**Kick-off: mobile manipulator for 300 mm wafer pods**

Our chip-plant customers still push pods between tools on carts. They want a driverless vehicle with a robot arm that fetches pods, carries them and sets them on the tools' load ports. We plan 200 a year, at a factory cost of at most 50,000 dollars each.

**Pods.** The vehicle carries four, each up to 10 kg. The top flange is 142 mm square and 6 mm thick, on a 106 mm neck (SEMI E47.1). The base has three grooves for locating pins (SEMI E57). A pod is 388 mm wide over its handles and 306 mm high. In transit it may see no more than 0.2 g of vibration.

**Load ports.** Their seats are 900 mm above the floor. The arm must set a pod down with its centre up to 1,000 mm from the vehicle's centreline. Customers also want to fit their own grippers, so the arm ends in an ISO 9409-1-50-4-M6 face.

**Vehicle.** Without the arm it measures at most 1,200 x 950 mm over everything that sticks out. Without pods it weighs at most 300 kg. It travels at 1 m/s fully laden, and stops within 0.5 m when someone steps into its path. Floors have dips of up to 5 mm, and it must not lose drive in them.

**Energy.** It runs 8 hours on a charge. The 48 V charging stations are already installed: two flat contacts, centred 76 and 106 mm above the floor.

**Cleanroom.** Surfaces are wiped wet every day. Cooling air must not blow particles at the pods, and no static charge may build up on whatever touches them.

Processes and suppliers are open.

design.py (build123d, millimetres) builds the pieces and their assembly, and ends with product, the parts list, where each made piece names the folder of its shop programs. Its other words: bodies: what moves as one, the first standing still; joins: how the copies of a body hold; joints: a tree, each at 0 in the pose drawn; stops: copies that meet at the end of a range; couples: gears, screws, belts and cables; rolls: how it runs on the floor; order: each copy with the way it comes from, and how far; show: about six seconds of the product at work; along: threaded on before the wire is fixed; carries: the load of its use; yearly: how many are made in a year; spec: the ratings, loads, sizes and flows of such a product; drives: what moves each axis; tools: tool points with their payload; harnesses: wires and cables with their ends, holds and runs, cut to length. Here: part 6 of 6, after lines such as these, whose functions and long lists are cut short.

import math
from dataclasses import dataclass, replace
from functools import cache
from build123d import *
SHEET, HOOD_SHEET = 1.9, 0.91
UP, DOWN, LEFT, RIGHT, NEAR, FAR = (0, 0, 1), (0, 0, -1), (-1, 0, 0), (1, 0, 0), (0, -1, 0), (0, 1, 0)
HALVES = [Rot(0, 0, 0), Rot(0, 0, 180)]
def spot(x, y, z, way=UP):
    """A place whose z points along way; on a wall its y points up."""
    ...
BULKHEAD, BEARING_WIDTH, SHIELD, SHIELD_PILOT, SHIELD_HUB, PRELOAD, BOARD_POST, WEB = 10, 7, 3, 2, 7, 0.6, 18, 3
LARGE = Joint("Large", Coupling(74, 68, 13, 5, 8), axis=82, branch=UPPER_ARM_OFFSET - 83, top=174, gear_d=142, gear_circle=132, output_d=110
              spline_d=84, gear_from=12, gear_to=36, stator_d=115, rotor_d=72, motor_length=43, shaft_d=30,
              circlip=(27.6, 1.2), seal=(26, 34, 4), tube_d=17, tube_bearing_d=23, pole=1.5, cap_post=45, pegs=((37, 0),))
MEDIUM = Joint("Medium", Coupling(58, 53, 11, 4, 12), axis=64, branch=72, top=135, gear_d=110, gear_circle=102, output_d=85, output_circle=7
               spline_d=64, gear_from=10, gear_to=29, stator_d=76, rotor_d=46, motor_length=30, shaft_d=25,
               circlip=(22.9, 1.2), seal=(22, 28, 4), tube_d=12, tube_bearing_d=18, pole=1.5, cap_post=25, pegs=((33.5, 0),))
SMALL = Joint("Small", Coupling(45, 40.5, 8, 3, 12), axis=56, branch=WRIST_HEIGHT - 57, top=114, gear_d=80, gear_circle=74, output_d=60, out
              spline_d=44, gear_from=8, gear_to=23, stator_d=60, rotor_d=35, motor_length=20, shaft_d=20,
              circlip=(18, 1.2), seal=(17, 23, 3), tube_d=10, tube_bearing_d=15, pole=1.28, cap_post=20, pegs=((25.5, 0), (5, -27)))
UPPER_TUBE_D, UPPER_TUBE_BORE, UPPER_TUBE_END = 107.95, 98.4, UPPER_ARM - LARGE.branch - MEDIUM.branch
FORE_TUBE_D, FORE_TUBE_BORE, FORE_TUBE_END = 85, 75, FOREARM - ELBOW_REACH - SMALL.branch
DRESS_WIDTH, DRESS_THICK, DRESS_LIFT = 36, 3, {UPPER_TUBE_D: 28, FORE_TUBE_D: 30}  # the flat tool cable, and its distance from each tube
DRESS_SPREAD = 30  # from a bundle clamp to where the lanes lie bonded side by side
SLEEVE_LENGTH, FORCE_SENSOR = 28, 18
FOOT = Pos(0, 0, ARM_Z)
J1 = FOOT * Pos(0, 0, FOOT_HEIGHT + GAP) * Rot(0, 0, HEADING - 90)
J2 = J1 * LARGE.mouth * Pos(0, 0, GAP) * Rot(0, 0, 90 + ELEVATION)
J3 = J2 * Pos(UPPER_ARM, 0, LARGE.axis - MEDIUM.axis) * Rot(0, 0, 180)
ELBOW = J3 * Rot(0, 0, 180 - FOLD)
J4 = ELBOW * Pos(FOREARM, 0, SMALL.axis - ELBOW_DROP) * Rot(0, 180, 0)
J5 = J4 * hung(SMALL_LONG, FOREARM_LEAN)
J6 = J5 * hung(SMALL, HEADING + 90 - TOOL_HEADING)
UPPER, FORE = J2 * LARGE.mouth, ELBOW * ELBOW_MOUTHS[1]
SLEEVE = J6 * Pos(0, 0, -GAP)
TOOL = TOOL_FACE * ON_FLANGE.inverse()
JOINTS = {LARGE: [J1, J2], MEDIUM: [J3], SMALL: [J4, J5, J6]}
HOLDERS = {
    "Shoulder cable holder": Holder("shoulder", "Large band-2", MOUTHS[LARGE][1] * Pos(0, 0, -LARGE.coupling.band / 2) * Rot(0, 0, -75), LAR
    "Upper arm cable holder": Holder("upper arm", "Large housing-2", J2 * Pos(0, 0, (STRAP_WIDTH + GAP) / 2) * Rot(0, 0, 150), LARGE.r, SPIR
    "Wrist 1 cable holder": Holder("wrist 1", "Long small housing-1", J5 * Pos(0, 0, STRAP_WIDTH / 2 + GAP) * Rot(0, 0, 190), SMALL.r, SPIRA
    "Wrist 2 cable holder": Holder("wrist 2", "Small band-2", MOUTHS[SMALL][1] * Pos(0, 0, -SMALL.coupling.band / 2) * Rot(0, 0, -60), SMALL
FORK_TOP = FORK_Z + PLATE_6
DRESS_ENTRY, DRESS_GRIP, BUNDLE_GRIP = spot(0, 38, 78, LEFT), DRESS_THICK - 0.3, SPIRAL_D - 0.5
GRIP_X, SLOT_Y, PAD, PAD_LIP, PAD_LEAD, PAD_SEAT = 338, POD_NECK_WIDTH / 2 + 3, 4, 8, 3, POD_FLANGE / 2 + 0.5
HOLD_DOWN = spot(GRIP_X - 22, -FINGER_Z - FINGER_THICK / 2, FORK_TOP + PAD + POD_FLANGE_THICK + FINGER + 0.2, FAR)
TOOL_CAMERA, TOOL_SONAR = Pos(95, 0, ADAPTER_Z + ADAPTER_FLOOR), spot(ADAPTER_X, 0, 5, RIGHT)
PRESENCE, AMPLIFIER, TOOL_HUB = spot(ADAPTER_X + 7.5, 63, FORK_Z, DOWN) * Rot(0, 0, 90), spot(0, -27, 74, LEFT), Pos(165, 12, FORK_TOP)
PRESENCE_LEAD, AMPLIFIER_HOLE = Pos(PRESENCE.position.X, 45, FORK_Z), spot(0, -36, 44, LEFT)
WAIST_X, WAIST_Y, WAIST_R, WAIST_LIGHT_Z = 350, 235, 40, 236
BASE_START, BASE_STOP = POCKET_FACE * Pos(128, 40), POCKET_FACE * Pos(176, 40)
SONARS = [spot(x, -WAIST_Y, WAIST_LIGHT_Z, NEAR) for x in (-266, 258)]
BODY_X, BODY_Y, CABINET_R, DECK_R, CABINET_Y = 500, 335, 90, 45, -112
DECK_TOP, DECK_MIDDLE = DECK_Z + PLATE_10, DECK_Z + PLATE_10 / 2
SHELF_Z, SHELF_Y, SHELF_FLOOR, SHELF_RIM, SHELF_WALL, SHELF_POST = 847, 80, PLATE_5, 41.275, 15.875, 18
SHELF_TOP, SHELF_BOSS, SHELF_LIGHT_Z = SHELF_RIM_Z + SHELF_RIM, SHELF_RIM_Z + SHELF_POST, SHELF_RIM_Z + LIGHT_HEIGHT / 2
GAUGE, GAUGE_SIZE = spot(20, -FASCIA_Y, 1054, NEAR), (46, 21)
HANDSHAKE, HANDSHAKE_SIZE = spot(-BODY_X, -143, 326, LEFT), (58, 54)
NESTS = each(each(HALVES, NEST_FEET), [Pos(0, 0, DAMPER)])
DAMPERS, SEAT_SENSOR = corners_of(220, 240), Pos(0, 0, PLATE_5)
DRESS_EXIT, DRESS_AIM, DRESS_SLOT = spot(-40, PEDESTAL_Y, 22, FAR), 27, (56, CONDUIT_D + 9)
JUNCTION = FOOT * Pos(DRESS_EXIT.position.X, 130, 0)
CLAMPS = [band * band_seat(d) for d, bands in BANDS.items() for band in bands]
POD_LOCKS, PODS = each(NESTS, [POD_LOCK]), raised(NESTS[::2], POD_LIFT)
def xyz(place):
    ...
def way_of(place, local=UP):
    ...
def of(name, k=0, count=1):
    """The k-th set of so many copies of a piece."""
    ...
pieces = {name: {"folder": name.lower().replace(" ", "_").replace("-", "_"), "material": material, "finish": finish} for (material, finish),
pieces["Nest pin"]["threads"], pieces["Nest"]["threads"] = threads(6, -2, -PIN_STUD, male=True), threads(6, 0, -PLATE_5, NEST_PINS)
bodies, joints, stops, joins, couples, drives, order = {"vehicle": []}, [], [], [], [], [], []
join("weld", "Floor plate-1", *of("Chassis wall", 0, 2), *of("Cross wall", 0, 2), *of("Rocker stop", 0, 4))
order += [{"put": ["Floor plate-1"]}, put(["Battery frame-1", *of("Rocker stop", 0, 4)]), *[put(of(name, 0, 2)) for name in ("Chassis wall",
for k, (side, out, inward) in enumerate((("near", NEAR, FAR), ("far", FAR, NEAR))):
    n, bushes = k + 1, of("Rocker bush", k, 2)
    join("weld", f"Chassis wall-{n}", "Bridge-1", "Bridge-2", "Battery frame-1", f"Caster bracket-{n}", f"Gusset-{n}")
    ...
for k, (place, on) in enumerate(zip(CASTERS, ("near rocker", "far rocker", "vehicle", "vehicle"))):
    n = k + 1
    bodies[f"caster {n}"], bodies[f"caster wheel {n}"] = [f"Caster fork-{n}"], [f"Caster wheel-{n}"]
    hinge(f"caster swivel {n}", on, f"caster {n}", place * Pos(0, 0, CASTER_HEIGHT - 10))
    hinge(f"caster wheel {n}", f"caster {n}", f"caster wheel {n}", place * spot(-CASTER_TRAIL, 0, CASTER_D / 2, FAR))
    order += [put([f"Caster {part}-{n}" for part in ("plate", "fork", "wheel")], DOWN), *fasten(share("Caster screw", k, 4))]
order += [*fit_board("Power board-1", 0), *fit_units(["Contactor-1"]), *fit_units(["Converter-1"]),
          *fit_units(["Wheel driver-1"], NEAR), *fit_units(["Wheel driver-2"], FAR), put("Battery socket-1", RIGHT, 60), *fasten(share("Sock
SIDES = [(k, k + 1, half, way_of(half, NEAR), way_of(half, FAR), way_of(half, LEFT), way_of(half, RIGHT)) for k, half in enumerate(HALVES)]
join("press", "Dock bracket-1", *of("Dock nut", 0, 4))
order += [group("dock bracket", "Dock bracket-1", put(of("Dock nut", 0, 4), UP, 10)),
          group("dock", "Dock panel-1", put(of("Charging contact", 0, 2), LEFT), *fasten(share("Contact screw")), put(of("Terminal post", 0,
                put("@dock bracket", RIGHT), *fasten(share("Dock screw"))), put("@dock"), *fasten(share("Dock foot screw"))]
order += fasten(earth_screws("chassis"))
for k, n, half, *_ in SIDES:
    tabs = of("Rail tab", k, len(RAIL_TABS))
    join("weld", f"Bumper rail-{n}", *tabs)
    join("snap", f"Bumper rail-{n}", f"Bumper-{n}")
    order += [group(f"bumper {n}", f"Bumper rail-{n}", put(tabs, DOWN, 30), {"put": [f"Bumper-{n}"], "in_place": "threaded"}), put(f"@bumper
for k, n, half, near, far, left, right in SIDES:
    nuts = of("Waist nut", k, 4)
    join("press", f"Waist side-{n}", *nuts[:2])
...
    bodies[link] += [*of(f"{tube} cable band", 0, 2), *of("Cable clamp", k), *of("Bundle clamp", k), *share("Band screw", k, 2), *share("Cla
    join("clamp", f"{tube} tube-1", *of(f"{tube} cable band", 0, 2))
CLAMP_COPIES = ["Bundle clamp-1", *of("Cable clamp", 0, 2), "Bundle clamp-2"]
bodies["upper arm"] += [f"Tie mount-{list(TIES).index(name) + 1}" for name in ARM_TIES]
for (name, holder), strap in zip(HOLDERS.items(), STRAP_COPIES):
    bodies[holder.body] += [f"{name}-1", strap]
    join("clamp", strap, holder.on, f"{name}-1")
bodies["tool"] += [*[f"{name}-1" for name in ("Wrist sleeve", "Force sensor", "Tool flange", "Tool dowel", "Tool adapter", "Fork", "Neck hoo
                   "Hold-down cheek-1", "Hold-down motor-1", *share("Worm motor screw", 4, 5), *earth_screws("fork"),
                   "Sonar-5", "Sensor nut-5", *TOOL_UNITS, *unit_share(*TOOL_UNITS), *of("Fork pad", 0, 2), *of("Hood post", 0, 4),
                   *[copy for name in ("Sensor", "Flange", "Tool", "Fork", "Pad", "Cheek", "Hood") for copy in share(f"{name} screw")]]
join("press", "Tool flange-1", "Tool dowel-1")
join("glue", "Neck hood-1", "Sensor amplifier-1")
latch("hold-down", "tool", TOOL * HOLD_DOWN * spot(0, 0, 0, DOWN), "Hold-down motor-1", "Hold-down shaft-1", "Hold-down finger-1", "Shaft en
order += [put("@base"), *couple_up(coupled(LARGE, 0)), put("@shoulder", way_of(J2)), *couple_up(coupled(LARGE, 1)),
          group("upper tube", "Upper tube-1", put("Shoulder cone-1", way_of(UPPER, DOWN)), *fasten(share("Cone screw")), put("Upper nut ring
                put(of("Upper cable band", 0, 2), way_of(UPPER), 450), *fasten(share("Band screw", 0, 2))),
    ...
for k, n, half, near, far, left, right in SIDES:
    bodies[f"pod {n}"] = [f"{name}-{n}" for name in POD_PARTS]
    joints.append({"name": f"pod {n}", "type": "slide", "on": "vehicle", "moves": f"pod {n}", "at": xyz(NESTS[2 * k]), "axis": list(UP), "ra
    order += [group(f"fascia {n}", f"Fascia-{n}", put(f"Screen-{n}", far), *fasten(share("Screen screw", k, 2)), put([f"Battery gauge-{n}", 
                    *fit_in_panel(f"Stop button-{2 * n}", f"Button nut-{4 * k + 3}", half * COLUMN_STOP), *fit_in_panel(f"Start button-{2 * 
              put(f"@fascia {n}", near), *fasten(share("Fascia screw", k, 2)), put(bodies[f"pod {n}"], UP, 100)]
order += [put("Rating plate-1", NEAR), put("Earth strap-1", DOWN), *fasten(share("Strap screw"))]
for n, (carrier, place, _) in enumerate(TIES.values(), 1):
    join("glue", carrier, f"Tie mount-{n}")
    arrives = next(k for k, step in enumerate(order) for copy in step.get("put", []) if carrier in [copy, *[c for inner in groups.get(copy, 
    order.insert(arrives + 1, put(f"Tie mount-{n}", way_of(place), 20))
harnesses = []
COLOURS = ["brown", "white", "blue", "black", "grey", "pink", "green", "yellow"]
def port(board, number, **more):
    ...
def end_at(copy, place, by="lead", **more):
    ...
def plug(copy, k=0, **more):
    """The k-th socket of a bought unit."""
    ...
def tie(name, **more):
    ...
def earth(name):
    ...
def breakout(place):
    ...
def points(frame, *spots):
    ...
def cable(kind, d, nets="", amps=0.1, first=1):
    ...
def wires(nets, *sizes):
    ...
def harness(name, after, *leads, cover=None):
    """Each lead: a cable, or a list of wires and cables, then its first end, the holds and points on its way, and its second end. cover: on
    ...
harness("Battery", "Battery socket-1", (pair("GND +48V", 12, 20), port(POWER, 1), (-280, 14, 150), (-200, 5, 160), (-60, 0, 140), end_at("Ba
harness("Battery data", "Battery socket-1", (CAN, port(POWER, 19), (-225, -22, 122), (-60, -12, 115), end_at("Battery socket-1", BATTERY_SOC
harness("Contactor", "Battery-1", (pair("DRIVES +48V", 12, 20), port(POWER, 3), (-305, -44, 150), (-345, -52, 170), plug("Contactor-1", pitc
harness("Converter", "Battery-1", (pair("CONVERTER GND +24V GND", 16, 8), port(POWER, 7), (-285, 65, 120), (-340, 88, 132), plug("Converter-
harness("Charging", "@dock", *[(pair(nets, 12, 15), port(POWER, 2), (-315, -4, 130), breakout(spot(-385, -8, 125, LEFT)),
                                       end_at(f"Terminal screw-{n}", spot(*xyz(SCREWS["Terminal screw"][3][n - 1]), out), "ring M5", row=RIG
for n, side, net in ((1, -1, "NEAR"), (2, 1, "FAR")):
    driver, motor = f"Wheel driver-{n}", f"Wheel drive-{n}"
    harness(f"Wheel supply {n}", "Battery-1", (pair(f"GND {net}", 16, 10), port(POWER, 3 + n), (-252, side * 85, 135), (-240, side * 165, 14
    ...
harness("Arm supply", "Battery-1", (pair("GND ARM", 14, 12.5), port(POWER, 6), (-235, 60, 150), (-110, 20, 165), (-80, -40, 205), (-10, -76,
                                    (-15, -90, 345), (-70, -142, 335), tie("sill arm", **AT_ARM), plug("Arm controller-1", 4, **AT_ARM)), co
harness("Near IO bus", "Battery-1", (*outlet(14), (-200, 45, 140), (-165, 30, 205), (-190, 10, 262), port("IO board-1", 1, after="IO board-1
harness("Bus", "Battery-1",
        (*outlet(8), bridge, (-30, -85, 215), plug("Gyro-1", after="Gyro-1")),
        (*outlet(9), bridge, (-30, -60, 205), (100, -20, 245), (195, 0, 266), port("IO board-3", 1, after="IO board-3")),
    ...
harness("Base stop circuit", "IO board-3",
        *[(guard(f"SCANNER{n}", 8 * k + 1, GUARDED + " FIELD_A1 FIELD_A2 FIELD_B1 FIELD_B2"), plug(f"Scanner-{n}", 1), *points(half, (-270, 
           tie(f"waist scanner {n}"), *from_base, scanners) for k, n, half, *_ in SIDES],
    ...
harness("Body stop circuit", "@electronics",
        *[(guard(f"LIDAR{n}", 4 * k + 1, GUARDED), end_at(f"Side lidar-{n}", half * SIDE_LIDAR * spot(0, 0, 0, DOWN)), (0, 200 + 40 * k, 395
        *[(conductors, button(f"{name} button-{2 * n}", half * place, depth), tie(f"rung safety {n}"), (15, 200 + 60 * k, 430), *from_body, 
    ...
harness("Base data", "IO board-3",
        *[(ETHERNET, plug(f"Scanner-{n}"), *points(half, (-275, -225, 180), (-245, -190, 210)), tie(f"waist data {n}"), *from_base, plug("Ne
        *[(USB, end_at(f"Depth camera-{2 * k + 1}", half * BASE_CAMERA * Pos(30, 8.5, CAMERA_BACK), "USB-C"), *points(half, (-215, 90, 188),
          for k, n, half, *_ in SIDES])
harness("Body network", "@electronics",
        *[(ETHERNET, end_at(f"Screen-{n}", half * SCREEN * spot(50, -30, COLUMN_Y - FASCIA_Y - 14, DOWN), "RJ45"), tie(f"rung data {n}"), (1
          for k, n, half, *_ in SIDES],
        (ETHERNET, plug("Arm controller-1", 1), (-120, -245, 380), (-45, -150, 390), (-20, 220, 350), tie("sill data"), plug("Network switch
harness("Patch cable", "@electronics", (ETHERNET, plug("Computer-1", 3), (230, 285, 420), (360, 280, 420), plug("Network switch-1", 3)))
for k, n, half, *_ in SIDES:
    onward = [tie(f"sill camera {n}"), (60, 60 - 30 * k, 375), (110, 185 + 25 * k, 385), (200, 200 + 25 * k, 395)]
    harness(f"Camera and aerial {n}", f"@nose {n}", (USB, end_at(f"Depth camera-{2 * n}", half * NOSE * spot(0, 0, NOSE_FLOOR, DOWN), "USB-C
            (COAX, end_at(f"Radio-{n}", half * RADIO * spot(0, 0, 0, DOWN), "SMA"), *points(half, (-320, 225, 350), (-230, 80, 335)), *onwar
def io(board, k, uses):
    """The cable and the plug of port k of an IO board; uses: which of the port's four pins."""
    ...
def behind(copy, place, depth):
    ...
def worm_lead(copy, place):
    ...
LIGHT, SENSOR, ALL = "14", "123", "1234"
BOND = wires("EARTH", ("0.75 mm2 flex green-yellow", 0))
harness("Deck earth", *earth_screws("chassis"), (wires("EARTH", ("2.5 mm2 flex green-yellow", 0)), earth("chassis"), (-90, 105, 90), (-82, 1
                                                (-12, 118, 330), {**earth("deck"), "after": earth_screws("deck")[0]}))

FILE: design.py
for k, n, half, *_ in SIDES:
    low, high, other, far_half = 2 * k + 1, 2 * n, 1 - k, HALVES[1 - k]
    cabinet, column = tie(f"deck {n}"), [*points(half, (-300, 150, 355), (-150, 85, 375), (-80, -60, 430), (-55, -250, 540)), tie(f"rung io {n}")]
    shelf = [cabinet, *points(half, (-290, -95, 330), (-230, -128, 375)), tie(f"wall {n}"), *points(half, (-200, -185, 830))]
    for name, after, *leads in (
            ("Near sonar", "IO board-3", (*io(low, 0, SENSOR), *points(half, (-272, -90, 255)), behind(f"Sonar-{2 * k + 1}", half * SONARS[0], 28))),
            ("Side light", "IO board-3", (*io(low, 1, LIGHT), *points(half, (-250, -80, 262)), end_at(f"Side light strip-{n}", half * spot(-225, SHEET + 3 - WAIST_Y, WAIST_LIGHT_Z, FAR)))),
            ("End light", "IO board-3", (*io(low, 2, LIGHT), *points(half, (-292, -16, 255)), end_at(f"End light strip-{n}", half * spot(SHEET + 3 - WAIST_X, -16, WAIST_LIGHT_Z, RIGHT)))),
            ("Gauge", f"IO board-{high}", (*io(high, 6, "134"), *column, *points(half, (-45, -265, 950)), behind(f"Battery gauge-{n}", half * GAUGE, 26))),
            ("Base button", "IO board-3", (*io(low, 5, ALL), *points(half, (-240, 70, 258), (-175, 170, 225), (-150, 205, 165)), behind(f"Start button-{2 * other + 1}", far_half * BASE_START, 30))),
            ("Far sonar", "IO board-3", (*io(low, 6, SENSOR), *points(half, (-268, 90, 255)), behind(f"Sonar-{2 * other + 2}", far_half * SONARS[1], 28))),
            ("Cabinet", f"Cabinet corner strip-{n}",
             (*io(high, 0, LIGHT), cabinet, *points(half, (-412, -113, 315), (-466, -140, 308), (-485, -180, 315)), end_at(f"Cabinet corner strip-{n}", half * Pos(7.5 - BODY_X, -200, DECK_TOP))),
             (cable("2x2x0.14 twisted-pair cable", 3.5, "+24V GND LINK_A LINK_B", 0.1), port(f"IO board-{high}", 10), cabinet, *points(half, (-395, -113, 335)), behind(f"Handshake unit-{n}", half * HANDSHAKE, 20)),
             (*io(high, 2, SENSOR), *shelf, *points(half, (-225, -178, 862), (-295, -138, 855)), behind(f"Seat sensor-{2 * k + 1}", NESTS[2 * k] * SEAT_SENSOR, 20)),
             (*io(high, 3, LIGHT), *shelf, *points(half, (-195, -220, 862)), end_at(f"Shelf light strip-{n}", half * spot(-178, SHELF_WALL + 2 - BODY_Y, SHELF_LIGHT_Z + 2, FAR))),
             (*io(high, 1, ALL), *shelf, *points(half, (-190, -170, 862), (-192, -135, 872)), worm_lead(f"Pod lock motor-{2 * k + 1}", POD_LOCKS[2 * k])),
             (BOND, earth(f"deck {2 * k + 1}"), *shelf, *points(half, (-208, -180, 868)), earth(f"nest {2 * k + 1}"))),
            ("Low earth", f"Deck corner strip-{n}", (BOND, earth(f"deck {2 * n}"), *points(half, (-225, 62, 315), (-215, 65, 405)), earth(f"nest {2 * n}"))),
            ("Low lock", f"@nest {2 * n}", (*io(high, 7, ALL), *points(half, (-300, 150, 365), (-215, 120, 385)), worm_lead(f"Pod lock motor-{2 * n}", POD_LOCKS[2 * k + 1]))),
            ("Low seat", f"@nest {2 * n}", (*io(high, 4, SENSOR), behind(f"Seat sensor-{2 * n}", NESTS[2 * k + 1] * SEAT_SENSOR, 20))),
            ("Deck light", f"Deck corner strip-{n}", (*io(high, 5, LIGHT), *points(half, (-375, 165, 335), (-470, 245, 320)), end_at(f"Deck corner strip-{n}", half * Pos(7.5 - BODY_X, 270, DECK_TOP))))):
        harness(f"{name} {n}", after, *leads)


# ---------------------------------------------------------------- arm
def arm_bus(gauge, amps, supply="+48V", screened=True):
    """Two supply wires and the RS-485 pair, whose screen is crimped in with GND. The short links in the wrist bend too tightly for a screen, and are twisted as a star quad."""
    four = wires(f"{supply} GND BUS_A BUS_B", (f"AWG{gauge} PTFE flex red", amps), (f"AWG{gauge} PTFE flex black", amps), ("AWG26 PTFE flex white", 0.05), ("AWG26 PTFE flex blue", 0.05))
    return [*four[:2], cable("1x2x0.08 screened twisted-pair PTFE robot cable", 2.2, "- - BUS_A BUS_B", 0.05, 3)] if screened else four


def down_the_shaft(j, frame):
    """From the board's upright socket, over the tube's end and out through the output flange."""
    return points(frame, (-j.shaft_d / 2 - 1, 0, j.board_z + (44 if j == LARGE else 30)), (0, 0, j.tube_top), (0, 0, -WEB - 4))


def shaft_port(i, **more):
    """The crimped contacts pass the cable tube, and then go into their housing."""
    return port(BOARDS[i], 1, fitted_in_place=True, **more)


BOARDS = [f"{j.name} drive board-{k + 1}" for _, j, k, *_ in AXES]
for i, (name, j, k, *_) in enumerate(AXES):
    frame, (gauge, amps) = JOINTS[j][k], {LARGE: (16, 12), MEDIUM: (16, 11), SMALL: (22, 4)}[j]
    harness(f"{name.capitalize()} motor", BOARDS[i], (wires("U V W", *[(f"AWG{gauge} PTFE {colour}", amps) for colour in COLOURS[:3]]), port(BOARDS[i], 3, fitted_in_place=True),
                                                      *points(frame * j.lead, (0, 0, 10)), end_at(f"{j.name} stator-{k + 1}", frame * j.lead, pitch=2)))
    harness(f"{name.capitalize()} brake", BOARDS[i], (wires("+48V BRAKE", ("AWG26 PTFE red", 0.1), ("AWG26 PTFE black", 0.1)), port(BOARDS[i], 4),
                                                      end_at(f"Brake solenoid-{i + 1}", frame * j.brake * spot(2, -7, 10, NEAR), pitch=2)))
HCS = {"amps": 13}  # these plugs have the high-current contacts, Mini-Fit Plus HCS
harness("Base bus", "@base", (arm_bus(16, 12), plug("Arm controller-1", 3, **HCS), (-120, -190, 365), (-85, -120, 480), tie("Shelf arm"), tie("Top arm"), *points(FOOT, (-20, 0, -22)), *down_the_shaft(LARGE, J1)[::-1], shaft_port(0, **HCS)))
harness("Shoulder bus", "@shoulder", (arm_bus(16, 12), port(BOARDS[0], 2, **HCS), *down_the_shaft(LARGE, J2)[::-1], shaft_port(1, **HCS)))
harness("Upper arm bus", "@elbow", (arm_bus(16, 12), port(BOARDS[1], 2, **HCS), *points(UPPER, (0, 0, 60), (0, 0, UPPER_TUBE_END - 60)), port(BOARDS[2], 2, **HCS)), cover="braid")
harness("Forearm bus", "Forearm tube-1", (arm_bus(20, 6, "WRISTS>+48V"), shaft_port(2), *down_the_shaft(MEDIUM, J3), *points(ELBOW, (20, 0, -55)), *points(FORE, (0, 0, 20), (0, 0, FORE_TUBE_END - 50)), port(BOARDS[3], 2)))
harness("Wrist 1 bus", "@wrist 1", (arm_bus(20, 6, screened=False), shaft_port(3), *down_the_shaft(SMALL, J4), port(BOARDS[4], 2)), cover="twisted")
harness("Wrist 2 bus", "@wrist 2", (arm_bus(20, 4, screened=False), shaft_port(4), *down_the_shaft(SMALL, J5), port(BOARDS[5], 2)), cover="twisted")
harness("Wrist 3 bus", "@tool flange", (arm_bus(20, 1, screened=False), shaft_port(5), *down_the_shaft(SMALL, J6), end_at("Force sensor-1", SLEEVE * Pos(0, 0, -SLEEVE_LENGTH - 8), pitch=1.5)), cover="twisted")

# ---------------------------------------------------------------- tool
harness("Tool feed", "Cable junction-1", (cable("M12 hybrid cable, 24 V and Ethernet", 6, amps=1), plug("Arm controller-1", 2), (-120, -215, 375), (-70, -60, 520), tie("Shelf tool"), behind("Cable junction-1", JUNCTION, 0)))
clamps = [{"by": copy, "at": xyz(place * Pos(grip / 2, 0, 0)), "along": way_of(place), "row": way_of(place, FAR)}
          for copy, place, grip in zip(CLAMP_COPIES, CLAMPS, (BUNDLE_GRIP, DRESS_GRIP, DRESS_GRIP, BUNDLE_GRIP))]
spreads = [{**breakout(place * Pos(BUNDLE_GRIP / 2, 0, z)), "row": way_of(place, FAR)} for place, z in zip(CLAMPS[::3], (DRESS_SPREAD, -DRESS_SPREAD))]
eyes = [{"by": f"{name}-1", "at": xyz(h.strap * h.eye), "along": way_of(h.strap * h.eye)} for name, h in HOLDERS.items()]
# The cable follows every joint's whole range, so the controller narrows none: each loop crosses one axis
along_the_arm = [end_at("Cable junction-1", JUNCTION * spot(0, 12, DRESS_EXIT.position.Z, FAR) * Rot(0, DRESS_AIM, 0), "mould", fitted_in_place=True),
                 (-98, 257, 1329), (-142, 376, 1345), (-142, 461, 1436), (-88, 437, 1544), (-30, 331, 1579), (8, 214, 1543), eyes[0],
                 (99, 44, 1401), (171, 33, 1313), (207, 106, 1237), (175, 209, 1257), (101, 239, 1338), (33, 208, 1425), eyes[1],
                 (1, 136, 1555), (-25, 171, 1559), tie("shoulder side"), (-65, 258, 1545), (-101, 272, 1515), tie("shoulder cap"), clamps[0], spreads[0], clamps[1],
                 (-609, -43, 1621), (-658, -84, 1690), (-633, -162, 1737), (-582, -245, 1739), (-537, -319, 1698), (-523, -346, 1608), clamps[2], spreads[1], clamps[3],
                 (-631, -411, 1176), (-681, -422, 1119), (-739, -402, 1074), (-790, -349, 1052), (-816, -279, 1059), (-807, -212, 1094), eyes[2],
                 (-722, -121, 1181), (-683, -54, 1182), (-618, -45, 1149), (-605, -110, 1120), (-663, -155, 1137), (-734, -156, 1173), eyes[3],
                 (-824, -258, 1171), (-842, -313, 1202), (-841, -333, 1265), (-822, -302, 1320), (-800, -242, 1338), (-785, -177, 1324),
                 {"by": "Cable grommet-1", "at": xyz(TOOL * DRESS_ENTRY), "along": way_of(TOOL, RIGHT)},
                 end_at("Tool hub-1", TOOL * TOOL_HUB * spot(-25, 3, 47, LEFT), "mould")]
harness("Flat tool cable", "@fork", *[(cable("white screened cleanroom robot cable", DRESS_THICK, amps=0.5), *along_the_arm)] * (DRESS_WIDTH // DRESS_THICK),
        cover=["white conduit 14"] + ["white spiral"] * 5 + ["white bonded"] * 3 + ["white spiral"] * 5)
harness("Tool camera", "@fork", (cable("6x0.08 twisted-pair cable", 3), plug("Tool hub-1"), *points(TOOL, (105, -5, 40)), end_at("Tool camera-1", TOOL * TOOL_CAMERA * Pos(0, -8, 26))))
harness("Tool sonar", "@fork", (cable("3x0.14 cable", 3), plug("Tool hub-1", 1), *points(TOOL, (108, 12, 38), (108, 6, 12)), behind("Sonar-5", TOOL * TOOL_SONAR, 28)))
harness("Amplifier", "@fork", (cable("3x0.14 cable", 3), plug("Tool hub-1", 2), *points(TOOL, (70, 10, 52), (20, -15, 48), (0, -36, 44), (-14, -55, 48), (-10, -68, 64)),
                                            end_at("Sensor amplifier-1", TOOL * AMPLIFIER * spot(25, 5, 7, RIGHT), after="Sensor amplifier-1")))
harness("Presence", "@fork", (cable("3x0.14 cable", 3), plug("Tool hub-1", 3), *points(TOOL, (212, 36, 73), (192, 46, 70)), end_at("Presence sensor-1", TOOL * PRESENCE_LEAD)))
harness("Fork earth", "@fork", (BOND, end_at("Tool hub-1", TOOL * TOOL_HUB * spot(-15, -25, 40, NEAR)), *points(TOOL, (138, -36, 58)), earth("fork")))
harness("Hold-down", "@fork", (cable("4x0.14 cable", 3), plug("Tool hub-1", 4), *points(TOOL, (214, -8, 76), (232, -22, 76)), worm_lead("Hold-down motor-1", TOOL * HOLD_DOWN)))


def level(base, shoulder, elbow):
    """A pose of the arm in which the fork keeps its heading and stays level."""
    return {"base": base, "shoulder": shoulder, "elbow": elbow, "wrist 1": shoulder + elbow, "wrist 2": base, "wrist 3": 0}


# At the low nests the wrists turn over, and the fork hangs below wrist 1. Seated under the flange, base to wrist 3 stand at -76 (104 for the other nest), -25, 10, 165, -164 and -180;
# with the pod lifted 30 and drawn out 200, clear of the shelf above it, at -86 (94), -26, 31, 185, -154 and -180. The level stroke is free for 300.
ABOVE, BESIDE, HALFWAY, UNDER = level(50, 1.1, 6.5), level(50, -9.9, 15), level(48.6, -7.2, 2.8), level(46.83, -6, -7.55)
SEATED, LIFTED = level(46.83, -4.6, -8.69), level(46.83, -0.83, -11.56)
product = {
    "name": "Wafer-pod mobile manipulator", "yearly": 200,
    "pieces": pieces,
    "bodies": bodies, "joins": joins, "joints": joints, "stops": stops, "couples": couples, "drives": drives, "order": order, "harnesses": harnesses,
    "tools": [{"on": "Fork-1", "at": xyz(TOOL * Pos(GRIP_X, 0, FORK_TOP + PAD)), "payload_kg": 10}],  # a full pod; with the tool, the arm's 12.5 kg
    "rolls": {"along": [1, 0, 0], "wheels": [["near wheel", "Tyre-1"], ["far wheel", "Tyre-2"], *[[f"caster wheel {n}", f"Caster wheel-{n}"] for n in range(1, 5)]]},
    "carries": [{"on": [f"Nest-{n}"], "newtons": 100} for n in range(1, 5)] + [{"on": of("Fork pad", 0, 2), "newtons": 100}],
    "show": [{"move": move, "seconds": seconds} for move, seconds in (
        ({"roll": 600, "wrist 3": 20, "pod lock 1": 90, "pod lock 3": 90}, 1.6), (ABOVE, 1.3), (BESIDE, 0.6), (HALFWAY, 0.4), (UNDER, 0.4), (SEATED, 0.3),
        ({"hold-down": 90, "pod lock 1": 0}, 0.6), ({**LIFTED, "pod 1": 40}, 0.8))],
    "spec": {"grams": 270000, "volts": 48, "run_hours": 8},
}
